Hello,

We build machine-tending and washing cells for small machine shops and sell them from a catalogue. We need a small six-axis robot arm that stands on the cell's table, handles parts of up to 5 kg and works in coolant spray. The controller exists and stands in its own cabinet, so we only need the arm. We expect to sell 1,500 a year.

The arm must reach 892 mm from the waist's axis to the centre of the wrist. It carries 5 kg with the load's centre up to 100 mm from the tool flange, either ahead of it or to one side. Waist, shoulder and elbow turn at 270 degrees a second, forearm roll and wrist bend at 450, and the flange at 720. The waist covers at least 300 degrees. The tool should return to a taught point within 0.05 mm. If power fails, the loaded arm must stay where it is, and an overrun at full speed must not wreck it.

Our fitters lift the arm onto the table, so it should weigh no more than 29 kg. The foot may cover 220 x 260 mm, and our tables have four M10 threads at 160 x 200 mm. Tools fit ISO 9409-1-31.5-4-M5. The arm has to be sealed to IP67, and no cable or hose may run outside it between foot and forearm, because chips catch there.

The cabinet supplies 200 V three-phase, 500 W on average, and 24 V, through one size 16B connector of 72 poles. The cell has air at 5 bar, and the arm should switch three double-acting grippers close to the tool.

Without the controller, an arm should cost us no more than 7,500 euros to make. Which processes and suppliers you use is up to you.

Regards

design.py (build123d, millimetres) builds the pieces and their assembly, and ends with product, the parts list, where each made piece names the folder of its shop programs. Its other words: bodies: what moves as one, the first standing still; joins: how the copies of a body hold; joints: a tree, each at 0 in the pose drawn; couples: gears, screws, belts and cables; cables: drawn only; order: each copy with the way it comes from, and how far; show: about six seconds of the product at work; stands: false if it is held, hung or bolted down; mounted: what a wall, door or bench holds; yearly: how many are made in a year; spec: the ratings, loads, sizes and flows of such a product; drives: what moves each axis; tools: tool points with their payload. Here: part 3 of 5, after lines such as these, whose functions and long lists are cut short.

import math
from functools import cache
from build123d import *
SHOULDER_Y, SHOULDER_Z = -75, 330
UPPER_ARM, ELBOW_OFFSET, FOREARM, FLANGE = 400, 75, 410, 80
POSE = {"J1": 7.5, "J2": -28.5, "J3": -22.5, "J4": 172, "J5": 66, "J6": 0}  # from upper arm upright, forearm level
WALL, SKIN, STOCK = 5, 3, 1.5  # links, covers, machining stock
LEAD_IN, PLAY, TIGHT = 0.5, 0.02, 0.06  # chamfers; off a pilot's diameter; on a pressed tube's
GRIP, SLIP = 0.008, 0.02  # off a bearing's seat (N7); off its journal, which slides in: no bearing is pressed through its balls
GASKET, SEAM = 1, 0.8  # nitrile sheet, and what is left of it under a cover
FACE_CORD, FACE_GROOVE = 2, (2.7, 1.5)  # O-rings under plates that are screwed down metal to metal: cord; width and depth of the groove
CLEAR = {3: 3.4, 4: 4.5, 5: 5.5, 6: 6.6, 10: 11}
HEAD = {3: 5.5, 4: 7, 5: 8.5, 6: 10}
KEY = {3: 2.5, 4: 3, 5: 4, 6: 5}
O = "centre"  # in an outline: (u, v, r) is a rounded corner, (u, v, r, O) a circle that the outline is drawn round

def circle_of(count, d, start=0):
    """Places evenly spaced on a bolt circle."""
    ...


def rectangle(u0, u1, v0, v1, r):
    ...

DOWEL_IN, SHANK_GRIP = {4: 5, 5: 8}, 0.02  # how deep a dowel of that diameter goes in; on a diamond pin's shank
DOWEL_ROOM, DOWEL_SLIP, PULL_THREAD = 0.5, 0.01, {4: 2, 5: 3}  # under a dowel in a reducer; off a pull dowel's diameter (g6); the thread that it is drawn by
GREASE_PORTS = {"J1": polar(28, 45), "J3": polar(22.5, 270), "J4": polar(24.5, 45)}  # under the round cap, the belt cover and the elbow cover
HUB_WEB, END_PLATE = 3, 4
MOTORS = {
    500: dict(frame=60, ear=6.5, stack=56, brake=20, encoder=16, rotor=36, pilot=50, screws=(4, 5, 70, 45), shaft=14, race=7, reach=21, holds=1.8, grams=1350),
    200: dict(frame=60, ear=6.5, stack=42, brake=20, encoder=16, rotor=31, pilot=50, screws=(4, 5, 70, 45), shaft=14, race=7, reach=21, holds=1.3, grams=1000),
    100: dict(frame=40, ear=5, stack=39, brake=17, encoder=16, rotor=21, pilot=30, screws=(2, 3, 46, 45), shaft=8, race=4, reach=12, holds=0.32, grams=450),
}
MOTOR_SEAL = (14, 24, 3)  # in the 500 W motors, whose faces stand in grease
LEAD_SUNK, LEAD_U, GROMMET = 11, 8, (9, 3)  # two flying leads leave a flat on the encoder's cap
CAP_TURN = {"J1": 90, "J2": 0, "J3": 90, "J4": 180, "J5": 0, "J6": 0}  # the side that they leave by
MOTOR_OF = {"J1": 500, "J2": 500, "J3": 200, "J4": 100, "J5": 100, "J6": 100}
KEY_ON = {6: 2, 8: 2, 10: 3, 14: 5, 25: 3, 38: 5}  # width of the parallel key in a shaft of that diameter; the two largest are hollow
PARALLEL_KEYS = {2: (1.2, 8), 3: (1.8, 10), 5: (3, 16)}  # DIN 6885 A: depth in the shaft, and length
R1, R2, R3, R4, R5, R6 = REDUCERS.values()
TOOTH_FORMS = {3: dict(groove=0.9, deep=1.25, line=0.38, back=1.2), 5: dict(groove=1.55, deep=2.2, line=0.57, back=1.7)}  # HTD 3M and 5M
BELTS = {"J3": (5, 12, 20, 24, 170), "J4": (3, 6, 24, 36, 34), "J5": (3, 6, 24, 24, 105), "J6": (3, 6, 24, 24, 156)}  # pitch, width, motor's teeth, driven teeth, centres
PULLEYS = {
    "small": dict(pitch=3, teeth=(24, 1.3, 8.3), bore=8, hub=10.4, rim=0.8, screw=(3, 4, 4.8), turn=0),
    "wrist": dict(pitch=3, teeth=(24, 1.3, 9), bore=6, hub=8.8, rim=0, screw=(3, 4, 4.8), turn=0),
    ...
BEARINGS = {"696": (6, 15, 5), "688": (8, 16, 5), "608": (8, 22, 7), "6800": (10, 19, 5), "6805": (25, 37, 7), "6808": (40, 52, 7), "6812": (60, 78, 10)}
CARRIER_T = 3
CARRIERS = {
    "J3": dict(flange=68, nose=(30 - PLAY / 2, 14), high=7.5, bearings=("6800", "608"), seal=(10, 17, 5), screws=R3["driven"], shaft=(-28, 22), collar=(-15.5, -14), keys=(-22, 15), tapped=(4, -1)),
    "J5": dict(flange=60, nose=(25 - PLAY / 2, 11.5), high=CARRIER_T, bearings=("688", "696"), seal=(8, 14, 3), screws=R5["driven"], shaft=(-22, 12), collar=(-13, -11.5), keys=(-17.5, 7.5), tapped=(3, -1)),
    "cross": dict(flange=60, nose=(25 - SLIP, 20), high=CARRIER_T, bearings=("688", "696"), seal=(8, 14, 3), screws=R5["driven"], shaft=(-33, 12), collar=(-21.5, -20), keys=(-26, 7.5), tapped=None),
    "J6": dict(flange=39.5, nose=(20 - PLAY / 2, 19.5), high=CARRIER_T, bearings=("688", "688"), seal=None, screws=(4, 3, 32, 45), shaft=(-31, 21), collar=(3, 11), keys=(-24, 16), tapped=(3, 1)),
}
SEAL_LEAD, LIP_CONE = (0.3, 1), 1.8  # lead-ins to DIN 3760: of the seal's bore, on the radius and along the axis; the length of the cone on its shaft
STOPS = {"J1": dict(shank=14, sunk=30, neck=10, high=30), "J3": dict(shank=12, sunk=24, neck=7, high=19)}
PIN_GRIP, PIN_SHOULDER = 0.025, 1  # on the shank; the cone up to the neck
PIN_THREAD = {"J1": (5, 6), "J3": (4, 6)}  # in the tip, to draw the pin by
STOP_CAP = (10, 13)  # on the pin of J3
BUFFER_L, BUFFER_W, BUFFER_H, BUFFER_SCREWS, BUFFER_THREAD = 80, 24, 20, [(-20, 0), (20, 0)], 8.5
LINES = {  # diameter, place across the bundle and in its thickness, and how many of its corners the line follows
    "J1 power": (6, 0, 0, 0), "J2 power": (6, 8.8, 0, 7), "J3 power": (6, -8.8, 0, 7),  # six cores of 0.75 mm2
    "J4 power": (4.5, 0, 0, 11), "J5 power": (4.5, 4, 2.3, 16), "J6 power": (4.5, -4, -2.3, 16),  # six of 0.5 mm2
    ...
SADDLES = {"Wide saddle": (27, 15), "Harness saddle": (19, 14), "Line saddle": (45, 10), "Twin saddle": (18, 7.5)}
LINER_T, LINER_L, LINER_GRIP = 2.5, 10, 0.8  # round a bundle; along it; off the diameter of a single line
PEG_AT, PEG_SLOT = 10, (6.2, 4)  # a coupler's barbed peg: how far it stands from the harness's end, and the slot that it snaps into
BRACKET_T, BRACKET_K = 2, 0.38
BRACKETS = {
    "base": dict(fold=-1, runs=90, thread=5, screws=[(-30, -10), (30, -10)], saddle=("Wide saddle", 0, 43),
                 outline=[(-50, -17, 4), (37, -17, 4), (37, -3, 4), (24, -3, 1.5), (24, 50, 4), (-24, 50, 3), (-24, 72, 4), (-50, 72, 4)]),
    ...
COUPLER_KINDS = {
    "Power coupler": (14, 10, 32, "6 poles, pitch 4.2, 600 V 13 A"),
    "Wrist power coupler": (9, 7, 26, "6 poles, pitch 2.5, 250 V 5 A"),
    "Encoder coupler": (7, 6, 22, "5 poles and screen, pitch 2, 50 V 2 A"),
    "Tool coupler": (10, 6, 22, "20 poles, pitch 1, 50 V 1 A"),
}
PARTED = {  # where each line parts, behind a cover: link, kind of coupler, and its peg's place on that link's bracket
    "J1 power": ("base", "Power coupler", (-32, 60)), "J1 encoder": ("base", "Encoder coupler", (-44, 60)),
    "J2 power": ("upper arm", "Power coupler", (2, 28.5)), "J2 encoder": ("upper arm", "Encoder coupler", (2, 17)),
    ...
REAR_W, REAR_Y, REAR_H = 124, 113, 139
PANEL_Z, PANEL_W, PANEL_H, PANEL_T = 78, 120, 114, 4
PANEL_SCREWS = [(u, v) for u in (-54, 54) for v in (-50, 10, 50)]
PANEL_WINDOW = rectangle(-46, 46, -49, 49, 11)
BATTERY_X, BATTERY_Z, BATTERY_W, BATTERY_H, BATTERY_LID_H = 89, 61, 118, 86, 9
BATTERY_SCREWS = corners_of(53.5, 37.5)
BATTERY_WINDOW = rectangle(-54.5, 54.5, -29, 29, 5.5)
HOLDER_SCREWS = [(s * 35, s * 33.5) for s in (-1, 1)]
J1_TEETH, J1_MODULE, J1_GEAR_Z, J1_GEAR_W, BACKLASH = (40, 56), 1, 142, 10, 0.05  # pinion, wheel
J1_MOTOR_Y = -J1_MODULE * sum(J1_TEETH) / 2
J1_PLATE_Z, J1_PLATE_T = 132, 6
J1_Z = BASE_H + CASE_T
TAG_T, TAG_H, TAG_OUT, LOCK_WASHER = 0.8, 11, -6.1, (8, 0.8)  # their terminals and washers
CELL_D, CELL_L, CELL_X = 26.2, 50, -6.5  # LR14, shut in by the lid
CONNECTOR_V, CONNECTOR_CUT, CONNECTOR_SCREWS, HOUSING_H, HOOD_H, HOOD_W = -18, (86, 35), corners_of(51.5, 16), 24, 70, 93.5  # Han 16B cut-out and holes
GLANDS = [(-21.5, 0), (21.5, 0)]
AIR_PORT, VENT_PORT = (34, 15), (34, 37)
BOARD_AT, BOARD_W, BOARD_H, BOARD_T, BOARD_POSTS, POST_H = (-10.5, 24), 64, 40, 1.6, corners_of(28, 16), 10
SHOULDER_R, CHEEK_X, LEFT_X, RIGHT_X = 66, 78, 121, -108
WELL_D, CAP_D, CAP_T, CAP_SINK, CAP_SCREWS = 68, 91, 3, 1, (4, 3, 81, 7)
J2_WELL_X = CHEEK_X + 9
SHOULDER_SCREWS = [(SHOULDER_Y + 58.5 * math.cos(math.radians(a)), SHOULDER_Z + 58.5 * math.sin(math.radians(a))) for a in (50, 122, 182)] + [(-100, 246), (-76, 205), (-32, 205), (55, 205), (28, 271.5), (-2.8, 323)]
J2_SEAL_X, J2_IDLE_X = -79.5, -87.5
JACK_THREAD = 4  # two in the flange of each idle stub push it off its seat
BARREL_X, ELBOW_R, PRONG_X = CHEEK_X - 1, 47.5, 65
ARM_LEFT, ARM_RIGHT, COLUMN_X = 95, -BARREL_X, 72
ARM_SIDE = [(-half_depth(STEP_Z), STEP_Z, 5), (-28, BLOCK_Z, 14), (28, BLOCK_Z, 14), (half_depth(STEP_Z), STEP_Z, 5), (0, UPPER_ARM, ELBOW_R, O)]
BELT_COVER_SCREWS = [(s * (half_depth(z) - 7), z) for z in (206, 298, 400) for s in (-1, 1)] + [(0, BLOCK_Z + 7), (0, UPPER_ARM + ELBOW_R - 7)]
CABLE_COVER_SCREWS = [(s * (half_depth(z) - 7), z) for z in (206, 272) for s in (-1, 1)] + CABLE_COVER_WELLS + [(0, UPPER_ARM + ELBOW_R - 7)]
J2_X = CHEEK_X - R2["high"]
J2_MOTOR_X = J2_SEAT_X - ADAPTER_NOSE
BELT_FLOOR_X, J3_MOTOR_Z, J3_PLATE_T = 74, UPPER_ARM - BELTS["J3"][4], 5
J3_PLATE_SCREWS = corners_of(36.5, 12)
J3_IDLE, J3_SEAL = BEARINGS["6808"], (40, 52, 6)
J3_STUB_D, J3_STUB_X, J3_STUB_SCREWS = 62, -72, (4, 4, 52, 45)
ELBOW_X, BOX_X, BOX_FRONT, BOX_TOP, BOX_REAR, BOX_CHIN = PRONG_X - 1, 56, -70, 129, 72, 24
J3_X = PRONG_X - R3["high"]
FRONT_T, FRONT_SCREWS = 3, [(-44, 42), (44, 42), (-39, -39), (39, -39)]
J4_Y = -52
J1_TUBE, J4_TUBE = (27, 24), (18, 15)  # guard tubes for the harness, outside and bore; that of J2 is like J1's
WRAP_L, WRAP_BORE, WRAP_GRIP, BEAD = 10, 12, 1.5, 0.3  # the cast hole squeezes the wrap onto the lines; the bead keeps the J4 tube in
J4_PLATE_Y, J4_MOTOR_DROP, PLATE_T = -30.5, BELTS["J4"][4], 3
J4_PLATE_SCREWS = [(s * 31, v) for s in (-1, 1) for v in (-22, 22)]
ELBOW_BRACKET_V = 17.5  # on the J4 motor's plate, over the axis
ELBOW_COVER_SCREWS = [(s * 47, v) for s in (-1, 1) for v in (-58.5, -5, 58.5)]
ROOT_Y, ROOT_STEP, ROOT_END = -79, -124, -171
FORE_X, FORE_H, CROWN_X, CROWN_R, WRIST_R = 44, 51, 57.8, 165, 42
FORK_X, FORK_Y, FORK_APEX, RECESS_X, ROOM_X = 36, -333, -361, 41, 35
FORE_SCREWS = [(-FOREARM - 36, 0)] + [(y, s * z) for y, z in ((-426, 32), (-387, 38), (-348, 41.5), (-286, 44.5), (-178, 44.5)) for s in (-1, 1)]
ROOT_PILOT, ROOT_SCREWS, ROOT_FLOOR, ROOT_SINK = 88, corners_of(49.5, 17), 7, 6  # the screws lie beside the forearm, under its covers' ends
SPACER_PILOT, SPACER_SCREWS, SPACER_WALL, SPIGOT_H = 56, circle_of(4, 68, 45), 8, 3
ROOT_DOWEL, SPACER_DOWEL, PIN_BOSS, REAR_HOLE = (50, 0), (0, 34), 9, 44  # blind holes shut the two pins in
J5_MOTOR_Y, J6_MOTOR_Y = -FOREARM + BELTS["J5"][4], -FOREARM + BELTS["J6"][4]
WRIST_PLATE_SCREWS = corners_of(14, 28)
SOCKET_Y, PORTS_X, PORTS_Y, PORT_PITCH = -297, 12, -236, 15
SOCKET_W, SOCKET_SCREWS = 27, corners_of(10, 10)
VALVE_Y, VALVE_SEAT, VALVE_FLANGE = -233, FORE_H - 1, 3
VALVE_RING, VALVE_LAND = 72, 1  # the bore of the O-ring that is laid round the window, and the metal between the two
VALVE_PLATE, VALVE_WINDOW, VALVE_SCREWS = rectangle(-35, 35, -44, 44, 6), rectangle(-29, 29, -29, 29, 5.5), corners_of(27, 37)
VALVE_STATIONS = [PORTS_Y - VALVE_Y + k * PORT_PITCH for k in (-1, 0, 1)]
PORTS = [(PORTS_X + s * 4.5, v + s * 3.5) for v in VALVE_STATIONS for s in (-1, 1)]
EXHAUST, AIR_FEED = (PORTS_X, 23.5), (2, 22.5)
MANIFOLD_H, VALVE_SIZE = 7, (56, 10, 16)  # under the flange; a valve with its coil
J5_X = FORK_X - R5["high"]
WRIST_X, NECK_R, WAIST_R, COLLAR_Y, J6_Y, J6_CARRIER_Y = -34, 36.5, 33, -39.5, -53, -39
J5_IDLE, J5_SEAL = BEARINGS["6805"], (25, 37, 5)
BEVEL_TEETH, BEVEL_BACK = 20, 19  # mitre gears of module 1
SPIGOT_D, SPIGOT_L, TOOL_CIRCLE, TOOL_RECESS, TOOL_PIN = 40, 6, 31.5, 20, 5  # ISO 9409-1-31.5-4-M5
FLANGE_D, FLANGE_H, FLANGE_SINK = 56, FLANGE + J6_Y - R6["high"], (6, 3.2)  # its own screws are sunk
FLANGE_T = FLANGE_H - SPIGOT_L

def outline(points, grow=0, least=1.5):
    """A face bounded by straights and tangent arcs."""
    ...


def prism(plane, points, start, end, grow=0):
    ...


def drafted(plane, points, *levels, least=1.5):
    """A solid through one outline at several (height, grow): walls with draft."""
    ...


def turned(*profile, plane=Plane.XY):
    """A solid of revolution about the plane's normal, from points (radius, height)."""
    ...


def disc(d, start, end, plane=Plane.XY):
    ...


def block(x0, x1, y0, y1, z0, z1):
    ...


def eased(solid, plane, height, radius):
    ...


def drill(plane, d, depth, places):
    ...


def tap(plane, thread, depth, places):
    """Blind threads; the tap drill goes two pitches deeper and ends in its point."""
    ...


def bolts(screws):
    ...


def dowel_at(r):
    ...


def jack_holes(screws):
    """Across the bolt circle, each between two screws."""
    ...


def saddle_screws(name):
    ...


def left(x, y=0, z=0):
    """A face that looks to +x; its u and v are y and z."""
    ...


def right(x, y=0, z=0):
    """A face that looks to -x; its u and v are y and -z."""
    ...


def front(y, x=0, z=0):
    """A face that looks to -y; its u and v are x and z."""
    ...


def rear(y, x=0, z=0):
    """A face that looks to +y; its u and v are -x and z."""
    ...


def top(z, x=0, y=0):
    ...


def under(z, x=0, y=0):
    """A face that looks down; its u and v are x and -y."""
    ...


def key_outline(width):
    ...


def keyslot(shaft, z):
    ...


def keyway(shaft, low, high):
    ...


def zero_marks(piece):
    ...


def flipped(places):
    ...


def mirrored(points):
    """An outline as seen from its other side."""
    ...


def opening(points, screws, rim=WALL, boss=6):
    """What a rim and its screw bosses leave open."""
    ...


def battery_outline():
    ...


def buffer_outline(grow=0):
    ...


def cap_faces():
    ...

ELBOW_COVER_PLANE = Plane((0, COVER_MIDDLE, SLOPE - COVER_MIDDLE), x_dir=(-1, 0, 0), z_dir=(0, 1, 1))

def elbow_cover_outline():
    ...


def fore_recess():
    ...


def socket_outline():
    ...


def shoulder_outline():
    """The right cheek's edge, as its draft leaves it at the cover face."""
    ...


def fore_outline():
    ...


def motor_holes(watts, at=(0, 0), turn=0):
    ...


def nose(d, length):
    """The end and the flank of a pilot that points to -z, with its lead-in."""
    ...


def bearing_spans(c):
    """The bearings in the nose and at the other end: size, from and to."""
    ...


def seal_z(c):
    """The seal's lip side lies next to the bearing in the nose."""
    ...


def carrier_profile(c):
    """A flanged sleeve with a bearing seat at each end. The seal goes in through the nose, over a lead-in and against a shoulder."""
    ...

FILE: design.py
def carrier_holes(name):
    """Diameter and places: for the screws, and on J3 for the grease plug."""
    screws = CARRIERS[name]["screws"]
    more = {"J3": [(CLEAR[6], [GREASE_PORTS["J3"]])]}
    return [(CLEAR[screws[1]], bolts(screws)), *more.get(name, [])]


def carrier(name):
    with BuildPart() as sleeve:
        add(turned(*carrier_profile(CARRIERS[name])))
        for d, places in carrier_holes(name):
            drill(top(CARRIER_T), d, CARRIER_T, places)
        if name == "cross":
            drill(top(CARRIER_T), JACK_THREAD, CARRIER_T, jack_holes(CARRIERS[name]["screws"]))
    return sleeve.part


def make_j3_carrier():
    return carrier("J3")


def make_j5_carrier():
    return carrier("J5")


def make_wrist_stub_shaft():
    """Carries the wrist's idle bearing outside and the cross shaft of J6 inside."""
    return carrier("cross")


def make_j6_carrier():
    return carrier("J6")


def inner_ring_d(bearing):
    d, outer, _ = BEARINGS[bearing]
    return round(d + (outer - d) * 0.325, 1)


def shaft_step(c):
    return bearing_spans(c)[1][1]


def shaft_profile(c):
    """Beyond a seal the shaft is 2 mm thinner: its keyslot passes clear under the lip, and a cone then leads the lip onto its track."""
    (r, end), collar = ((BEARINGS[size][0] - SLIP) / 2 for size in c["bearings"]), inner_ring_d(c["bearings"][0]) / 2 - 0.05
    (low, high), (under_collar, over_collar), step = c["shaft"], c["collar"], shaft_step(c)
    cone = [(r, step - LIP_CONE), (end, step)] if c["seal"] else []
    return [(0, low), (r - 0.3, low), (r, low + 0.3), (r, under_collar), (collar, under_collar), (collar, over_collar), (r, over_collar), *cone, (end, high - 0.3), (end - 0.3, high), (0, high)]


def shaft_keys(c):
    """For each end, the shaft's diameter and the key's middle."""
    return [(BEARINGS[size][0], z) for size, z in zip(c["bearings"], c["keys"])]


def input_shaft(c):
    """A key at each end, and a thread for the wave generator's screw."""
    with BuildPart() as shaft:
        add(turned(*shaft_profile(c)))
        add([keyslot(d, z) for d, z in shaft_keys(c)], mode=Mode.SUBTRACT)
        if c["tapped"]:
            thread, end = c["tapped"]
            tap(top(c["shaft"][1]) if end > 0 else under(c["shaft"][0]), thread, 2 * thread + 0.5, [(0, 0)])
    return shaft.part


def make_j3_input_shaft():
    return input_shaft(CARRIERS["J3"])


def make_j5_input_shaft():
    return input_shaft(CARRIERS["J5"])


def make_j6_cross_shaft():
    return input_shaft(CARRIERS["cross"])


def make_j6_input_shaft():
    return input_shaft(CARRIERS["J6"])


def stop_profile(joint):
    """z = 0 on the casting."""
    shank, sunk, neck, high = STOPS[joint].values()
    return [(0, -sunk), *nose(shank + PIN_GRIP, sunk), (neck / 2, PIN_SHOULDER), (neck / 2, high - LEAD_IN), (neck / 2 - LEAD_IN, high), (0, high)]


def stop_pin(joint):
    with BuildPart() as pin:
        add(turned(*stop_profile(joint)))
        tap(top(STOPS[joint]["high"]), *PIN_THREAD[joint], [(0, 0)])
    return pin.part


def make_j1_stop_buffer():
    return stop_pin("J1")


def make_j3_stop_buffer():
    return stop_pin("J3")


def flange_profile():
    rim, spigot, recess = FLANGE_D / 2, (SPIGOT_D - PLAY) / 2, TOOL_RECESS / 2
    outside = [(0, -2), *nose(R6["centre"] - PLAY, 2), (rim, 0), (rim, FLANGE_T - LEAD_IN), (rim - LEAD_IN, FLANGE_T), (spigot, FLANGE_T), (spigot, FLANGE_H - LEAD_IN), (spigot - LEAD_IN, FLANGE_H)]
    return outside + [(recess + LEAD_IN, FLANGE_H), (recess, FLANGE_H - LEAD_IN), (recess, FLANGE_H - 6), (0, FLANGE_H - 6)]


def make_tool_flange():
    face = top(FLANGE_H)
    with BuildPart() as flange:
        add(turned(*flange_profile()))
        drill(top(FLANGE_T), CLEAR[3], FLANGE_T, bolts(R6["driven"]))
        drill(top(FLANGE_T), *FLANGE_SINK, bolts(R6["driven"]))
        drill(top(FLANGE_T), R6["pin"][0], FLANGE_T, dowel_at(R6))
        zero_marks("flange")
        drill(face, 5, FLANGE_H, circle_of(4, TOOL_CIRCLE, 45))
        drill(face, TOOL_PIN, FLANGE_H, [(0, TOOL_CIRCLE / 2)])
    return flange.part


# ================================================================ plates and gaskets, each with its flat pattern
def pierced(points, holes, grow=0, windows=()):
    """A flat pattern. holes: (diameter, places), or (diameter, places, (u, v)) for slots that are so much longer each way."""
    with BuildSketch() as flat:
        add(outline(points, grow) if isinstance(points, list) else Face(Wire.make_circle(points / 2 + grow)))
        for d, places, *slot in holes:
            with Locations(*places):
                if slot:
                    SlotCenterPoint((0, 0), slot[0], d, mode=Mode.SUBTRACT)
                else:
                    Circle(d / 2, mode=Mode.SUBTRACT)
        for window in windows:
            add(window, mode=Mode.SUBTRACT)
    return flat.sketch


def sheet(flat, thickness, tapped=(3, ())):
    with BuildPart() as plate:
        extrude(flat, amount=thickness, dir=(0, 0, 1))
        if tapped[1]:
            drill(top(thickness), tapped[0], thickness, tapped[1])
    return plate.part


def j3_plate_flat():
    """Slots let the motor slide; a spring balance, hooked into the two holes between them, tensions the belt"""
    return pierced([(-42.5, -22, 5), (-30, -33, 8), (30, -33, 8), (42.5, -22, 5), (42.5, 22, 5), (30, 33, 8), (-30, 33, 8), (-42.5, 22, 5)], [(MOTORS[200]["pilot"] + 0.2, [(0, 0)]), (CLEAR[4], J3_PLATE_SCREWS, (0, 2)), (5, circle_of(2, 2 * J3_PLATE_SCREWS[0][0]))])


def make_j3_motor_plate():
    return sheet(j3_plate_flat(), J3_PLATE_T, (5, motor_holes(200)))


def j4_plate_flat():
    half = [(23, -J4_MOTOR_DROP - 22, 5), (23, -30, 4), (37, -30, 6), (37, 29, 6)]
    holes = [(MOTORS[100]["pilot"] + 0.2, [(0, -J4_MOTOR_DROP)]), (J4_TUBE[0] + 6, [(0, 0)]), (CLEAR[3], J4_PLATE_SCREWS, (0, 1.5)), (8, [GREASE_PORTS["J4"]])]
    return pierced(half + [(-u, v, r) for u, v, r in reversed(half)], holes)


def j4_plate_threads():
    """For the motor and the bracket."""
    return motor_holes(100, (0, -J4_MOTOR_DROP), 90) + [(u, ELBOW_BRACKET_V - v) for u, v in BRACKETS["elbow"]["screws"]]


def make_j4_motor_plate():
    return sheet(j4_plate_flat(), PLATE_T, (3, j4_plate_threads()))


def wrist_plate_flat():
    """With slots and holes for the spring balance, as on J3"""
    return pierced(rectangle(-25, 25, -33, 33, 5), [(MOTORS[100]["pilot"] + 0.2, [(0, 0)]), (CLEAR[3], WRIST_PLATE_SCREWS, (2, 0)), (4, circle_of(2, 2 * WRIST_PLATE_SCREWS[0][1], 90))])


def make_wrist_motor_plate():
    return sheet(wrist_plate_flat(), PLATE_T, (3, motor_holes(100)))


ALLOWANCE = math.pi / 2 * (1 + BRACKET_K) * BRACKET_T


def bend_axis(link):
    return Axis((0, 0, 2 * BRACKET_T if BRACKETS[link]["fold"] > 0 else -BRACKET_T), (BRACKETS[link]["fold"], 0, 0))


def shelf(link):
    """The face that couplers and saddle lie on."""
    return Plane(Vertex(0, 0, BRACKET_T).rotate(bend_axis(link), 90).center(), x_dir=(1, 0, 0), z_dir=(0, -BRACKETS[link]["fold"], 0))


def shelf_saddle(link):
    b = BRACKETS[link]
    return Plane(shelf(link).location * Pos(*b["saddle"][1:]) * Rot(Z=b["runs"] - 90))


def bracket_flat(link):
    b = BRACKETS[link]
    slots = [Pos(u, v + ALLOWANCE) * Rot(Z=b["runs"]) * Face.make_rect(*PEG_SLOT) for on_link, _, (u, v) in PARTED.values() if on_link == link]
    return pierced([(u, v + ALLOWANCE * (v > 0), r) for u, v, r in b["outline"]], [(CLEAR[b["thread"]], b["screws"])], windows=slots)


def bracket(link):
    """Holds the couplers of one link, and the saddle that keeps twist and pull from them"""
    blank, saddle = sheet(bracket_flat(link), BRACKET_T), BRACKETS[link]["saddle"]
    with BuildPart() as part:
        add(blank & block(-99, 99, -99, 0, 0, BRACKET_T))
        revolve(part.faces().filter_by(Axis.Y).group_by(Axis.Y)[-1], bend_axis(link), 90)
        add((Pos(0, -ALLOWANCE) * (blank & block(-99, 99, ALLOWANCE, 99, 0, BRACKET_T))).rotate(bend_axis(link), 90))
        if saddle:
            drill(shelf_saddle(link), 3, BRACKET_T, saddle_screws(saddle[0]))
    return part.part


def make_harness_bracket():
    return bracket("base")


def make_arm_bracket():
    return bracket("upper arm")


def make_elbow_bracket():
    return bracket("elbow")


def make_forearm_bracket():
    return bracket("forearm")


def cap_flat():
    return pierced(CAP_D, [(CLEAR[3], bolts(CAP_SCREWS))])


def make_round_cap():
    return sheet(cap_flat(), CAP_T)


def front_outline():
    high, low = BOX_TOP - ELBOW_OFFSET - 2, BOX_CHIN - ELBOW_OFFSET + 2
    half = [(38, low, 4), (BOX_X - 2, low + 15, 4), (BOX_X - 2, high, 5)]
    return half + [(-u, v, r) for u, v, r in reversed(half)]


def front_plate_flat():
    return pierced(front_outline(), [(R4["out"] + 1, [(0, 0)]), (CLEAR[3], FRONT_SCREWS)])


def make_front_plate():
    return sheet(front_plate_flat(), FRONT_T)


def panel_outline():
    return rectangle(-PANEL_W / 2, PANEL_W / 2, -PANEL_H / 2, PANEL_H / 2, 5)


def panel_flat():
    wide, high = CONNECTOR_CUT
    cut = outline(rectangle(-wide / 2, wide / 2, CONNECTOR_V - high / 2, CONNECTOR_V + high / 2, 2))
    return pierced(panel_outline(), [(CLEAR[4], PANEL_SCREWS), (12.2, [AIR_PORT, VENT_PORT])], windows=[cut])


PANEL_TAPS = [(u, v + CONNECTOR_V) for u, v in CONNECTOR_SCREWS]
PANEL_POSTS = [(u + BOARD_AT[0], v + BOARD_AT[1]) for u, v in BOARD_POSTS]


def make_connector_panel():
    with BuildPart() as panel:
        add(sheet(panel_flat(), PANEL_T, (4, PANEL_TAPS)))
        drill(top(PANEL_T), 4.2, PANEL_T, PANEL_POSTS)
    return panel.part


def make_encoder_board():
    """Joins the six encoders to the controller's lines and to the backup cells, and their screens to the earthed panel"""
    return sheet(pierced(rectangle(-BOARD_W / 2, BOARD_W / 2, -BOARD_H / 2, BOARD_H / 2, 2), [(3.2, BOARD_POSTS)]), BOARD_T)


def gasket_flat(points, screws, rim=WALL, boss=5.5):
    return pierced(points, [(CLEAR[4], screws)], -0.3, [opening(points, screws, rim, boss)])

GASKETS = {
    "belt cover": lambda: gasket_flat(ARM_SIDE, BELT_COVER_SCREWS),
    "cable cover": lambda: gasket_flat(mirrored(ARM_SIDE), flipped(CABLE_COVER_SCREWS)),
    "shoulder cover": lambda: gasket_flat(mirrored(shoulder_outline()), flipped(SHOULDER_SCREWS), WALL + 1, 6.5),
    "battery lid": lambda: gasket_flat(battery_outline(), BATTERY_SCREWS),
    "elbow cover": lambda: gasket_flat(elbow_cover_outline(), ELBOW_COVER_SCREWS),
    "panel": lambda: pierced(panel_outline(), [(CLEAR[4], PANEL_SCREWS)], -0.3, [outline(PANEL_WINDOW, 1)]),
    "forearm cover": lambda: pierced(fore_outline(), [(CLEAR[3], FORE_SCREWS)], -0.3, [outline(fore_recess(), -11.5)]),
}


def make_gasket(cover):
    return sheet(GASKETS[cover](), GASKET)


# ================================================================ bought: strain wave reducers and servo motors
def races(r):
    """Radius, height and half diagonal of the crossed rollers."""
    _, thread, circle, _ = r["fixed"]
    return r["out"] / 2, r.get("rollers", r["ring"] / 2 + 1), min(3, (circle - CLEAR[thread] - r["out"]) / 2 - 0.4, r["ring"] / 2 - 2)


def make_flexspline(r, port=None):
    """The hat-shaped flexspline on the outer ring of the output bearing, which is a stack of three."""
    pitch, roof, pilot = r["size"] * 1.27, r["high"] - r["plate"], (r["pilot"] - PLAY) / 2
    at, z, h = races(r)
    end, hub = -r["sunk"], r["shaft"] / 2 + 0.05
    brim = [(pitch - 0.6, end)] if r["end"] else [(pitch - 0.6, 0), (pilot - 3, 0), (pilot - 3, end + END_PLATE), (hub, end + END_PLATE), (hub, end)]
    inside = [(pilot - 3, 1.5), (pilot - 3, end + 1.5), (pitch, end + 1.5)] if r["end"] else [(pitch, 1.5)]
    seams = [(r["d"] / 2 - deep, round(r["ring"] * share) + up) for share in (1 / 3, 2 / 3) for deep, up in ((0, -0.3), (0.3, 0), (0, 0.3))]
    ring = [(r["d"] / 2, 0), *seams, (r["d"] / 2, r["ring"] - LEAD_IN), (r["d"] / 2 - LEAD_IN, r["ring"]), (at + 0.1, r["ring"]), (at + 0.1, z + h - 0.1), (at + h, z), (at + 0.1, z - h + 0.1), (at + 0.1, 1.5)]
    with BuildPart() as part:
        add(turned((pitch, roof - 1), (pitch - 0.6, roof - 1), *brim, *nose(2 * pilot, r["sunk"]), *ring, *inside))
        drill(top(r["ring"]), CLEAR[r["fixed"][1]], r["ring"], bolts(r["fixed"]))
        if port:
            drill(under(end), 4, END_PLATE, flipped([port]))
    return part.part


def make_crossed_rollers(r):
    at, z, h = races(r)
    with BuildPart() as part:
        add(turned((at + h, z), (at + 0.035, z + h - 0.035), (at - h + 0.07, z), (at + 0.035, z - h + 0.035)))
    return part.part


def tapped_depth(r):
    return min(r["high"] - 4, 3 * r["driven"][1] - 1) if r["driven"][2] > r["size"] * 2.54 else r["plate"]


def make_circular_spline(r, port=None):
    """The rigid spline, which is the inner ring of the output bearing."""
    pitch, roof = r["size"] * 1.27 + 0.1, r["high"] - r["plate"]
    at, z, h = races(r)
    out = at - PLAY / 2
    with BuildPart() as part:
        add(turned((pitch, 2), (out, 2), (out, z - h + PLAY / 2), (at - h, z), (out, z + h - PLAY / 2), (out, r["high"] - LEAD_IN), (out - LEAD_IN, r["high"]), (r["centre"] / 2, r["high"]), (r["centre"] / 2, roof), (pitch, roof)))
        drill(top(r["high"]), r["driven"][1], tapped_depth(r), bolts(r["driven"]))
        drill(top(r["high"]), r["pin"][0], DOWEL_IN[r["pin"][0]] + DOWEL_ROOM, dowel_at(r))
        if port:
            drill(top(r["high"]), 4, r["plate"], [port])
    return part.part


def hollow_key_z(r):
    return -r["sunk"] - 1.5 - PARALLEL_KEYS[KEY_ON[r["shaft"]]][1] / 2


def make_wave_generator(r):
    """The cam with its flexible bearing, on a hollow shaft with a keyslot or on a hub with a keyway."""
    rim, roof, (low, high), hub, d = r["size"] * 1.27 - 0.65, r["high"] - r["plate"] - 1, r["hub"], (r["shaft"] - PLAY) / 2, r["bore"]
    floor = min(roof - round(r["size"] * 0.36), high - 3)
    with BuildPart() as part:
        add([disc(2 * hub, low, high), turned((0, floor), (rim, floor), (rim, roof), (rim - 4, roof), (rim - 4, floor + 3), (0, floor + 3))])
        if r["end"]:
            thread, side = r["end"]
            seat = (low + HUB_WEB, high) if side > 0 else (low, high - HUB_WEB)
            add([disc(CLEAR[thread], low, high), disc(d, *seat), keyway(d, *seat)], mode=Mode.SUBTRACT)
        else:
            add([disc(d, low, high), keyslot(r["shaft"], hollow_key_z(r))], mode=Mode.SUBTRACT)
    return part.part


def octagon(m, start, end):
    return Solid.extrude(top(start) * Face(Wire.make_polygon(circle_of(8, m["frame"] / math.cos(math.pi / 8), 22.5))), (0, 0, end - start))


def lead_face(m):
    """The flat on the encoder's cap that the two grommets stand on."""
    return rear(m["frame"] / 2 - LEAD_SUNK, z=-m["stack"] - m["brake"] - m["encoder"] / 2)


def motor_key_z(m):
    return m["reach"] - LEAD_IN - PARALLEL_KEYS[KEY_ON[m["shaft"]]][1] / 2


@cache
def make_stator(watts):
    m = MOTORS[watts]
    half, neck, seat, gap, back, race = m["frame"] / 2, m["shaft"] / 2 + 0.5, m["shaft"], m["rotor"] / 2 + 0.4, -m["stack"], m["race"]
    end = [(neck, 0), (seat, 0), (seat, race), (half - 4, race), (half - 4, race + 3), (gap, race + 3)]
    with BuildPart() as stator:
        add([prism(Plane.XY, rectangle(-half, half, -half, half, 4), -m["ear"], 0), octagon(m, back, -m["ear"]), disc(m["pilot"] - PLAY, 0, 2.5)])
        add(turned((0, 3), (neck, 3), *[(r, -1 - z) for r, z in end], *[(r, back + 1 + z) for r, z in reversed(end)], (neck, back), (0, back)), mode=Mode.SUBTRACT)
        drill(Plane.XY, CLEAR[m["screws"][1]], m["ear"], bolts(m["screws"]))
        if watts == 500:
            drill(top(2.5), *MOTOR_SEAL[1:], [(0, 0)])
    return stator.part


@cache
def make_motor_bearing(watts):
    m = MOTORS[watts]
    with BuildPart() as bearing:
        add(disc(2 * m["shaft"], 0, m["race"]))
        drill(top(m["race"]), m["shaft"] + 0.04, m["race"], [(0, 0)])
    return bearing.part


@cache
def make_rotor(watts):
    """Shaft with magnets, brake disc and code disc."""
    m = MOTORS[watts]
    d, brake, code = m["shaft"], -m["stack"] - m["brake"] / 2, lead_face(m).origin.Z
    with BuildPart() as rotor:
        add(turned((0, code), (2, code), (2, brake - 2), (d / 2 - PLAY / 2, brake - 2), (d / 2 - PLAY / 2, m["reach"] - LEAD_IN), (d / 2 - LEAD_IN, m["reach"]), (0, m["reach"])))
        add([disc(m["rotor"], m["race"] + 4 - m["stack"], -m["race"] - 4), disc(d + 3, m["race"] + 1.05 - m["stack"], -m["race"] - 1.05)])
        add([disc(m["frame"] * 0.65, brake - 2, brake + 2), disc(m["frame"] / 2 - 8, code - 1, code)])
        add(keyslot(d, motor_key_z(m)), mode=Mode.SUBTRACT)
        if watts == 500:
            tap(top(m["reach"]), 5, 11, [(0, 0)])
    return rotor.part


@cache
def make_brake(watts):
    m = MOTORS[watts]
    back, middle = -m["stack"] - m["brake"], -m["stack"] - m["brake"] / 2
    with BuildPart() as brake:
        add(octagon(m, back, -m["stack"]))
        add([disc(m["shaft"] + 1, back, -m["stack"]), disc(m["frame"] * 0.65 + 2, middle - 2.2, middle + 2.2)], mode=Mode.SUBTRACT)
    return brake.part


@cache
def make_encoder(watts):
    m = MOTORS[watts]
    lid, face = -m["stack"] - m["brake"], lead_face(m)
    with BuildPart() as encoder:
        add(eased(disc(m["frame"] - 2, lid - m["encoder"], lid), Plane.XY, lid - m["encoder"], 2))
        split(bisect_by=face, keep=Keep.BOTTOM)
        add(disc(m["frame"] / 2 - 6, lid - m["encoder"] + 3, lid), mode=Mode.SUBTRACT)
        add([face * Pos(s * LEAD_U, 0) * disc(GROMMET[0], 0, GROMMET[1]) for s in (-1, 1)])
    return encoder.part


# ================================================================ bought: belts, pulleys, gears, bearings and seals
def tooth(form, at, way, play=0):
    """A belt's tooth, or a pulley's groove: at is on the pitch line, and way points out of the wheel."""
    tip = at - way * (form["line"] + form["deep"] - form["groove"])
    return outline([(tip.X, tip.Y, form["groove"] - play, O), (at.X - way.X * 0.2, at.Y - way.Y * 0.2, form["groove"] - play, O)])


def make_pulley(p):
    (count, low, high), form, rim = p["teeth"], TOOTH_FORMS[p["pitch"]], p["rim"]
    pitch = count * p["pitch"] / (2 * math.pi)
    grooves = [tooth(form, Vector(u, v), Vector(u, v) / pitch) for u, v in circle_of(count, 2 * pitch, p["turn"])]
    with BuildPart() as pulley:
        extrude(top(low) * Face(Wire.make_circle(pitch - form["line"])).cut(*grooves), amount=high - low, dir=(0, 0, 1))
        add(disc(p["hub"], 0, low - rim))
        if rim:
            add([disc(2 * pitch + 3.5, z, z + rim) for z in (low - rim, high)])
        add([disc(p["bore"], 0, high + rim), keyway(p["bore"], 0, high + rim), disc(p["screw"][0], 0, 30, left(0, 0, p["screw"][2]))], mode=Mode.SUBTRACT)
    return pulley.part


def belt_length(joint):
    pitch, _, driver, driven, centres = BELTS[joint]
    return pitch * round((2 * centres + (driver + driven) * pitch / 2 + ((driven - driver) * pitch / math.pi) ** 2 / (4 * centres)) / pitch)


def make_belt(joint):
    """The driven pulley is at the origin and the motor toward +x."""
    pitch, wide, driver, driven, centres = BELTS[joint]
    form, loop = TOOTH_FORMS[pitch], [(0, 0, driven * pitch / (2 * math.pi), O), (centres, 0, driver * pitch / (2 * math.pi), O)]
    line, count = outline(loop).outer_wire(), belt_length(joint) // pitch
    first = line.param_at_point((centres + loop[1][2], 0, 0))
    places = [line.position_at((first + k / count) % 1) for k in range(count)]
    outward = [(line.position_at((first + (k + 0.01) / count) % 1) - at).normalized().cross(Vector(0, 0, 1)) for k, at in enumerate(places)]
    teeth = [tooth(form, at, way * math.copysign(1, way.dot(at - Vector(centres / 2, 0))), 0.12) for at, way in zip(places, outward)]
    with BuildPart() as belt:
        extrude(outline(loop, form["back"] - form["line"]).cut(outline(loop, -form["line"]).cut(*teeth)), amount=wide, dir=(0, 0, 1))
    return belt.part


def make_mitre_gear():
    """The apex is at the origin, and a tooth lies on +x."""
    pitch, toe, slant = BEVEL_TEETH / 2, 0.68, math.sqrt(0.5)
    heel = lambda h, t: Vector(pitch + h * slant, t, pitch - h * slant)
    flank = [(-1.6, 0.88), (0, 0.72), (1, 0.3)]

    def section(size):
        a, b = ([heel(h, s * t) * size for h, t in flank] for s in (-1, 1))
        return Wire([Edge.make_three_point_arc(*a), Edge.make_line(a[2], b[2]), Edge.make_three_point_arc(*b[::-1]), Edge.make_line(b[0], a[0])])

    root, tooth_solid = heel(-1.25, 0), Solid.make_loft([section(1), section(toe)], ruled=True)
    with BuildPart() as gear:
        add(turned((4, 8), (5.4, 8), (root.X * (toe - 0.02), root.Z * (toe - 0.02)), (root.X * 1.01, root.Z * 1.01), (8, 12.2), (8, BEVEL_BACK - 0.5), (5.25, BEVEL_BACK - 0.5), (5.25, BEVEL_BACK), (4, BEVEL_BACK)))
        add([Rot(Z=360 * k / BEVEL_TEETH) * tooth_solid for k in range(BEVEL_TEETH)])
        add([keyway(8, 0, BEVEL_BACK), disc(3, 0, 9, left(0, 0, BEVEL_BACK - 4))], mode=Mode.SUBTRACT)
    return gear.part


def ring(hole, d, high):
    with BuildPart() as part:
        add(turned((hole / 2, 0), (d / 2, 0), (d / 2, high), (hole / 2, high)))
    return part.part


def ball_track(bearing, gap=0):
    """The balls of the two large idle bearings, which hold their inner ring along the axis, as one ring"""
    d, outer, wide = BEARINGS[bearing]
    return [Solid.make_torus((d + outer) / 4, (outer - d) * 0.135 + gap, top(wide / 2))] * (d > 30)


@cache
def make_inner_ring(bearing):
    return ring(BEARINGS[bearing][0], inner_ring_d(bearing), BEARINGS[bearing][2]) + ball_track(bearing)


@cache
def make_outer_ring(bearing):
    return ring(inner_ring_d(bearing) + 0.1, *BEARINGS[bearing][1:]) - ball_track(bearing, 0.05)


def make_lip_seal(shaft, d, wide):
    r, case = shaft / 2 - 0.25, d / 2 + 0.1
    with BuildPart() as seal:
        add(turned((case, 0), (case, wide), (r + 1, wide), (r + 1, wide / 2), (r, 1.5), (r, 1), (r + 2, 0.5), (r + 2.2, wide - 1.2), (case - 1.5, wide - 1.2), (case - 1.5, 0)))
    return seal.part


def make_v_ring():
    """Turns with the forearm; its lip runs on the elbow's front plate."""
    r, long = R4["out"] / 2 - 1, BOX_FRONT - FRONT_T - ROOT_Y
    with BuildPart() as seal:
        add(turned((r, 2.4), (r + 6, -0.3), (r + 7, -0.3), (r + 3, 2.8), (r + 6, 3), (r + 5, long), (r, long)))
    return seal.part


def make_o_ring(hole, cord):
    with BuildPart() as seal:
        Torus((hole + cord) / 2, cord / 2)
    return seal.part


def make_valve_o_ring():
    path = outline(VALVE_WINDOW, VALVE_LAND + FACE_CORD / 2).outer_wire()
    with BuildPart() as seal:
        sweep(Face(Wire.make_circle(FACE_CORD / 2, Plane(path @ 0, z_dir=path % 0))), path)
    return seal.part


def make_stop_cap():
    """z = 0 on the pin's tip."""
    d, long = STOP_CAP
    with BuildPart() as cap:
        add(eased(disc(d, 1 - long, 1), Plane.XY, 1, 1))
        drill(under(1 - long), STOPS["J3"]["neck"] - 0.3, long - 1, [(0, 0)])
    return cap.part


def make_j2_buffer():
    with BuildPart() as buffer:
        add(eased(prism(Plane.XY, buffer_outline(), 0, BUFFER_H), Plane.XY, BUFFER_H, 2))
        drill(top(BUFFER_H), 7.5, BUFFER_H - 3, BUFFER_SCREWS)
        drill(top(3), CLEAR[4], 3, BUFFER_SCREWS)
    return buffer.part


# ================================================================ bought: connectors, cells and air
def hexagon(across, start, end):
    return Solid.extrude(top(start) * Face(Wire.make_polygon(circle_of(6, across / math.cos(math.pi / 6)))), (0, 0, end - start))


def socket_hole(across, head, deep):
    return hexagon(across, head - deep, head + 1)


def hood_outline():
    return rectangle(-HOOD_W / 2, HOOD_W / 2, -21.5, 21.5, 5)


def make_connector_housing():
    """Bulkhead housing with its insert and a locking lever at each end."""
    wide, high = CONNECTOR_CUT
    with BuildPart() as housing:
        add([prism(Plane.XY, rectangle(-56.5, 56.5, -21.5, 21.5, 5), 0, 4), prism(Plane.XY, hood_outline(), 4, HOUSING_H - 4), prism(Plane.XY, rectangle(-53, 53, -10, 10, 2), 4, HOUSING_H - 4)])
        add([prism(Plane.XY, hood_outline(), HOUSING_H - 4, HOUSING_H, -1), prism(Plane.XY, rectangle(1 - wide / 2, wide / 2 - 1, 1 - high / 2, high / 2 - 1, 3), -12, 0)])
        add([Rot(Z=a) * catch() for a in (0, 180)])
        drill(top(4), CLEAR[4], 4, CONNECTOR_SCREWS)
    return housing.part


def catch():
    shape = [(50, 10), (55, 10), (55, 31), (66, 41), (64, 43), (HOOD_W / 2 + 0.2, 32), (HOOD_W / 2 + 0.2, HOUSING_H), (50, HOUSING_H - 2)]
    return Solid.extrude(front(12) * Face(Wire.make_polygon(shape)), (0, -24, 0))


def make_connector_hood():
    with BuildPart() as hood:
        add(eased(drafted(Plane.XY, hood_outline(), (0, 0), (HOOD_H, -1.2)), Plane.XY, HOOD_H, 3))
        drill(top(HOOD_H), 25, 8, GLANDS)
    return hood.part


def make_cable_gland():
    with BuildPart() as gland:
        add([disc(25, -7, 0), hexagon(27, 0, 4), disc(24, 4, 7), hexagon(26, 7, 15), eased(disc(24, 15, 20), Plane.XY, 20, 4)])
        drill(top(20), 14, 27, [(0, 0)])
    return gland.part


def make_air_inlet():
    """Bulkhead push-in union, M12 x 1, for 4 mm tube"""
    with BuildPart() as union:
        add([hexagon(14, 0, 4), disc(10, 4, 12), disc(12, -13, 0), disc(9, -16, -13)])
        drill(top(12), 4, 28, [(0, 0)])
    return union.part


def make_vent():
    with BuildPart() as vent:
        add([hexagon(17, 0, 3), eased(disc(16, 3, 7), Plane.XY, 7, 2), disc(12, -11, 0)])
        drill(under(-11), 6, 14, [(0, 0)])
    return vent.part


CELLS = [(k - 1.5) * (CELL_D + 0.1) for k in range(4)]


def make_battery_holder():
    """Four cells in series, between sprung contacts"""
    with BuildPart() as holder:
        add([prism(Plane.XY, BATTERY_WINDOW, CELL_X - CELL_D / 2 - 2, 0, -0.5), prism(Plane.XY, rectangle(-42, 42, -37.5, 37.5, 4), 0, 2)])
        add(prism(Plane.XY, rectangle(-53, 53, -CELL_L / 2, CELL_L / 2, 1.5), CELL_X, 3), mode=Mode.SUBTRACT)
        add([disc(CELL_D, -CELL_L / 2, CELL_L / 2, front(0, u, CELL_X)) for u in CELLS], mode=Mode.SUBTRACT)
        drill(top(2), CLEAR[3], 2, HOLDER_SCREWS)
    return holder.part


def make_cell():
    with BuildPart() as cell:
        add([disc(CELL_D, -CELL_L / 2, CELL_L / 2 - 1.5), disc(7.5, CELL_L / 2 - 1.5, CELL_L / 2)])
    return cell.part


def saddle_inside(name, low=0):
    wide, high = SADDLES[name]
    return rectangle(-wide / 2, wide / 2, low, high, 2.5)


def make_saddle(name):
    """Two-hole clamp over the harness"""
    half, bundle = SADDLES[name][0] / 2, saddle_inside(name, -10)
    with BuildPart() as saddle:
        add([prism(Plane.XZ, bundle, -4, 4, 1), prism(Plane.XY, rectangle(-half - 9.5, half + 9.5, -4, 4, 2), 0, 1)])
        add(prism(Plane.XZ, bundle, -4, 4), mode=Mode.SUBTRACT)
        split(bisect_by=Plane.XY, keep=Keep.TOP)
        drill(top(1), CLEAR[3], 1, saddle_screws(name))
    return saddle.part


def make_liner(name, link=None):
    """A strip of sponge, as the saddle squeezes it round a bundle, or round the single lines on that link's bracket"""
    end = LINER_L / 2
    with BuildPart() as liner:
        add(prism(Plane.XZ, saddle_inside(name), -end, end, 0.2))
        if link:
            places = [(line, front(0, BRACKETS[link]["saddle"][2] - v, COUPLER_KINDS[kind][1] / 2)) for line, (on_link, kind, (_, v)) in PARTED.items() if on_link == link]
            add([disc(LINES[line][0] - LINER_GRIP, -end, end, at) for line, at in places], mode=Mode.SUBTRACT)
        else:
            add(prism(Plane.XZ, saddle_inside(name), -end, end, -LINER_T), mode=Mode.SUBTRACT)
    return liner.part


def make_wrap():
    """A split rubber bush that holds the harness in the forearm's rear wall"""
    return ring(WRAP_BORE, REAR_HOLE + WRAP_GRIP, WRAP_L)


def make_earth_tag():
    """A ring terminal with its barrel bent upright"""
    with BuildPart() as tag:
        add([disc(8, 0, TAG_T), block(-1.5, 1.5, TAG_OUT + 1, -3, 0, TAG_T), block(-1.5, 1.5, TAG_OUT + 1, TAG_OUT + 1.7, 0, 6), disc(3.6, 5, TAG_H, top(0, 0, TAG_OUT))])
        drill(top(TAG_T), 4.3, TAG_T, [(0, 0)])
    return tag.part


def make_coupler(kind):
    """Plug and socket are drawn as one, with the latch above and the harness side's peg below"""
    wide, high, long, _ = COUPLER_KINDS[kind]
    section, half, catch_at = rectangle(-wide / 2, wide / 2, -high / 2, high / 2, 2), PEG_SLOT[1] / 2 - 0.1, BRACKET_T + 0.05
    arrow = [(half, -1), (half, 1.2), (0.5, 1.2), (0.5, 5.2), (half - 0.2, catch_at), (half + 0.5, catch_at), (0.8, 6.5)]
    peg = Face(Wire.make_polygon([(u, -high / 2 - v) for u, v in arrow + [(-u, v) for u, v in reversed(arrow)]]))
    with BuildPart() as coupler:
        add([prism(Plane.XY, section, 0, long, -0.7), prism(Plane.XY, section, 6, long * 0.75), block(-1.5, 1.5, 0, high / 2, 2, 6)])
        extrude(top(PEG_AT - PEG_SLOT[0] / 2 + 0.1) * peg, amount=PEG_SLOT[0] - 0.2, dir=(0, 0, 1))
    return coupler.part


def make_standoff():
    """Blind, so that no water passes the panel"""
    with BuildPart() as post:
        add(disc(4.24, 0, POST_H))
        drill(top(POST_H), 3, 6.5, [(0, 0)])
    return post.part


def make_tool_socket():
    with BuildPart() as socket:
        add(turned((0, -16), (8, -16), (8, -7), (9.9, -7), (9.9, 0), (11, 0), (11, 12.5), (10.5, 13), (9, 13), (9, 7), (0, 7)))
        add(prism(Plane.XY, socket_outline(), 0, 2))
        drill(top(2), CLEAR[3], 2, SOCKET_SCREWS)
        drill(top(7), 1.2, 4, circle_of(9, 12.5) + circle_of(3, 5, 20))
    return socket.part


def make_valve_block():
    """The manifold with its flange and the six M5 outlets; z = 0 on its seat. The galleries inside it are not drawn"""
    with BuildPart() as manifold:
        add([eased(prism(Plane.XY, VALVE_PLATE, 0, VALVE_FLANGE), Plane.XY, VALVE_FLANGE, 0.8), prism(Plane.XY, rectangle(-4, 28, -28, 28, 5), -MANIFOLD_H, 0)])
        drill(top(VALVE_FLANGE), 5, 8, [*PORTS, EXHAUST])
        drill(top(VALVE_FLANGE), CLEAR[3], VALVE_FLANGE, VALVE_SCREWS)
        drill(under(-MANIFOLD_H), 4, 7, flipped([AIR_FEED]))
    return manifold.part


def make_valve_bank():
    """Three valves across the forearm, under the manifold, and the plug rail that joins their coils"""
    long, wide, high = VALVE_SIZE
    with BuildPart() as valves:
        add([block(-long / 2, long / 2, v - wide / 2, v + wide / 2, -MANIFOLD_H - high, -MANIFOLD_H) for v in VALVE_STATIONS])
        add(block(-long / 2, 10 - long / 2, VALVE_STATIONS[0], VALVE_STATIONS[-1], -MANIFOLD_H - 9, -MANIFOLD_H - 1))
    return valves.part


def make_exhaust_valve():
    """Lets the valves' air out, and no water in."""
    with BuildPart() as valve:
        add([eased(disc(9, 0, 2.5), Plane.XY, 2.5, 0.8), disc(5, -5, 0)])
        add([socket_hole(2.5, 2.5, 2), disc(2, -5, 1)], mode=Mode.SUBTRACT)
    return valve.part


# ================================================================ bought: screws, dowels and keys
@cache
def make_screw(standard, thread, length):
    r, tip = thread / 2, thread * 0.12
    shank = [(0, -length), (r - tip, -length), (r, tip - length), (r, 0)]
    with BuildPart() as screw:
        if standard == "ISO4762":
            head = HEAD[thread] / 2
            add(turned(*shank, (head, 0), (head, thread * 0.9), (head - thread * 0.08, thread), (0, thread)))
            add(socket_hole(KEY[thread], thread, thread * 0.55), mode=Mode.SUBTRACT)
        elif standard == "SEMS":
            washer, thick = LOCK_WASHER
            add([Pos(0, 0, thick) * make_screw("ISO4762", thread, length), disc(washer, 0, thick)])
        elif standard == "ISO7380":
            add(turned(*shank, (2.85, 0), (2.85, 0.25), (2.6, 0.66), (1.9, 1.3), (1.2, 1.65), (0, 1.65)))
            add(socket_hole(2, 1.65, 1.05), mode=Mode.SUBTRACT)
        else:
            add(turned(*shank, (0, 0)))
            add(socket_hole(thread / 2, 0, thread * 0.52), mode=Mode.SUBTRACT)
    return screw.part


def make_thin_nut():
    with BuildPart() as nut:
        add(hexagon(18, 0, 6))
        drill(top(6), 12, 6, [(0, 0)])
    return nut.part


def make_dowel(d, length, diamond):
    """A diamond pin's head is relieved toward the spigot beside it, along x: it clocks the joint, and the spigot centres it."""
    r = (d + SHANK_GRIP * diamond) / 2
    with BuildPart() as dowel:
        add(turned((0, 0), (r - 0.4, 0), (r, 0.4), (r, length - 0.4), (r - 0.4, length), (0, length)))
        if diamond:
            flats = Face(Wire.make_polygon([(0.38 * d, 0), (0, 0.7 * d), (-0.38 * d, 0), (0, -0.7 * d)]))
            add(disc(2 * d, DOWEL_IN[d], length) - (Solid.extrude(flats, (0, 0, length)) & disc(d - SLIP, 0, length)), mode=Mode.SUBTRACT)
    return dowel.part


def make_pull_dowel(d, length):
    """Slides in by hand, and is drawn by the thread in its outer end."""
    with BuildPart() as dowel:
        add(make_dowel(d - DOWEL_SLIP, length, False))
        drill(top(length), PULL_THREAD[d], 2 * PULL_THREAD[d], [(0, 0)])
    return dowel.part


def make_key(width):
    with BuildPart() as key:
        add(prism(Plane.XY, key_outline(width), 0, width))
    return key.part


# ================================================================ where everything stands
BASE = Location()
TURRET = Rot(Z=POSE["J1"])
UPPER = TURRET * Pos(0, SHOULDER_Y, SHOULDER_Z) * Rot(X=POSE["J2"])
ELBOW = UPPER * Pos(0, 0, UPPER_ARM) * Rot(X=POSE["J3"])
FORE = ELBOW * Pos(0, 0, ELBOW_OFFSET) * Rot(Y=-POSE["J4"])
WRIST = FORE * Pos(0, -FOREARM, 0) * Rot(X=POSE["J5"])
TOOL = WRIST * Rot(Y=-POSE["J6"])
LINKS = {"base": BASE, "turret": TURRET, "upper arm": UPPER, "elbow": ELBOW, "forearm": FORE, "wrist": WRIST, "flange": TOOL}


def on(frame, plane):
    return frame * plane.location


def up(z):
    return Pos(0, 0, z)


def seats(frame, places, z=0):
    return [frame * Pos(u, v, z) for u, v in places]


def motors_of(watts):
    return [j for j in MOTOR_OF if MOTOR_OF[j] == watts]


# The teeth of belt and mitre gears fall into mesh with the two J6 shafts turned so.
CROSS_TURN = 15 * round(POSE["J5"] / 15)
BEVEL_TURN = Rot(Z=180 / BEVEL_TEETH + CROSS_TURN - POSE["J5"])
J4_MOTOR_Y = J4_PLATE_Y + PLATE_T
SEAT = {"J1": on(BASE, top(J1_Z)), "J2": on(UPPER, left(J2_X)), "J3": on(ELBOW, left(J3_X)), "J4": on(ELBOW, front(J4_Y, z=ELBOW_OFFSET)), "J5": on(WRIST, left(J5_X)), "J6": on(WRIST, front(J6_Y))}
OUTPUT = {"J1": on(TURRET, top(J1_Z)), "J2": on(TURRET, left(J2_X, SHOULDER_Y, SHOULDER_Z)), "J3": on(UPPER, left(J3_X, 0, UPPER_ARM)), "J4": on(FORE, front(J4_Y)), "J5": on(FORE, left(J5_X, -FOREARM)), "J6": on(TOOL, front(J6_Y))}
INPUT = SEAT | {"J3": OUTPUT["J3"], "J5": OUTPUT["J5"], "J6": SEAT["J6"] * BEVEL_TURN}
MOTOR = {
    "J1": on(BASE, top(J1_PLATE_Z, 0, J1_MOTOR_Y)),
    "J2": on(UPPER, left(J2_MOTOR_X)),
    "J3": on(UPPER, left(BELT_FLOOR_X, 0, J3_MOTOR_Z)) * Rot(Z=180),
    "J4": on(ELBOW, front(J4_MOTOR_Y, z=ELBOW_OFFSET - J4_MOTOR_DROP)) * Rot(Z=90),
    "J5": on(FORE, left(RECESS_X, J5_MOTOR_Y)) * Rot(Z=180),
    "J6": on(FORE, right(-RECESS_X, J6_MOTOR_Y)),
}
ROTOR = MOTOR | {"J1": MOTOR["J1"] * Rot(Z=180 / J1_TEETH[0])}
ENCODER = {j: MOTOR[j] * Rot(Z=turn) for j, turn in CAP_TURN.items()}
CARRIER = {"J3": on(UPPER, left(BELT_FLOOR_X, 0, UPPER_ARM)), "J5": on(FORE, left(RECESS_X, -FOREARM)), "cross": on(FORE, right(-RECESS_X, -FOREARM)), "J6": on(WRIST, front(J6_CARRIER_Y))}
SHAFT = CARRIER | {"cross": CARRIER["cross"] * Rot(Z=-CROSS_TURN), "J6": CARRIER["J6"] * BEVEL_TURN}
BELT = {j: MOTOR[j] * Rot(Z=turn) * Pos(-BELTS[j][4], 0, CARRIER_T + PULLEYS[p]["teeth"][1] + 0.5) for j, turn, p in (("J3", 90, "J3 motor"), ("J4", 180, "small"), ("J5", 180, "small"), ("J6", 0, "small"))}
SMALL_PULLEYS, WRIST_PULLEYS = [ROTOR[j] * up(CARRIER_T) for j in motors_of(100)], [SHAFT[n] * up(CARRIER_T) for n in ("J5", "cross")]
J3_PULLEYS = [ROTOR["J3"] * up(CARRIER_T), SHAFT["J3"] * up(CARRIERS["J3"]["high"])]
J4_PULLEY = on(INPUT["J4"], under(-R4["sunk"] - 1))
WHEEL, PINION = up(J1_GEAR_Z), on(ROTOR["J1"], under(J1_GEAR_Z + J1_GEAR_W - J1_PLATE_Z))
MITRES = [SHAFT["cross"] * up(-RECESS_X), SHAFT["J6"] * up(J6_CARRIER_Y)]
J2_WELL, J2_STUB, J3_STUB = on(TURRET, left(J2_WELL_X, SHOULDER_Y, SHOULDER_Z)), on(UPPER, right(-BARREL_X)), on(UPPER, right(J3_STUB_X, 0, UPPER_ARM))
IDLE = {"6812": on(TURRET, right(J2_IDLE_X, SHOULDER_Y, SHOULDER_Z)), "6808": on(ELBOW, right(J3_SEAL[2] + J3_IDLE[2] + 1 - ELBOW_X)), "6805": on(WRIST, right(WRIST_X + J5_SEAL[2] + J5_IDLE[2] + 1))}
SEAL = {"J2": on(TURRET, right(J2_SEAL_X, SHOULDER_Y, SHOULDER_Z)), "J3": on(ELBOW, right(J3_SEAL[2] - ELBOW_X)), "J5": on(WRIST, right(WRIST_X + J5_SEAL[2]))}
SHAFT_SEAL = {n: CARRIER[n] * up(seal_z(c)) for n, c in CARRIERS.items() if c["seal"]}
ROOT_FACE = on(FORE, front(ROOT_Y - SPIGOT_H - ROOT_FLOOR))

FACE = {  # that the covers lie on
    "belt cover": on(UPPER, left(ARM_LEFT)),
    "cable cover": on(UPPER, right(ARM_RIGHT)),
    "shoulder cover": on(TURRET, right(RIGHT_X)),
    "battery lid": on(BASE, left(BATTERY_X, z=BATTERY_Z)),
    "elbow cover": on(ELBOW, ELBOW_COVER_PLANE),
    "panel": on(BASE, rear(REAR_Y, z=PANEL_Z)),
    "front plate": on(ELBOW, front(BOX_FRONT, z=ELBOW_OFFSET)),
}
FLANKS = [on(FORE, left(FORE_X)), on(FORE, right(-FORE_X))]
CAPS = [on(TURRET, face) for face in cap_faces()]
COVER, SQUEEZED, IN_GROOVE = up(SEAM), up((SEAM - GASKET) / 2), up(-FACE_GROOVE[1] / 2)
PANEL = FACE["panel"] * up(SEAM + PANEL_T)  # its outer face
CONNECTOR = PANEL * Pos(0, CONNECTOR_V)
BOARD = on(PANEL, under(-POST_H, *BOARD_AT)) * Rot(Z=180)
SOCKET, VALVES = on(FORE, top(FORE_H - 1, 0, SOCKET_Y)), on(FORE, top(VALVE_SEAT, 0, VALVE_Y))
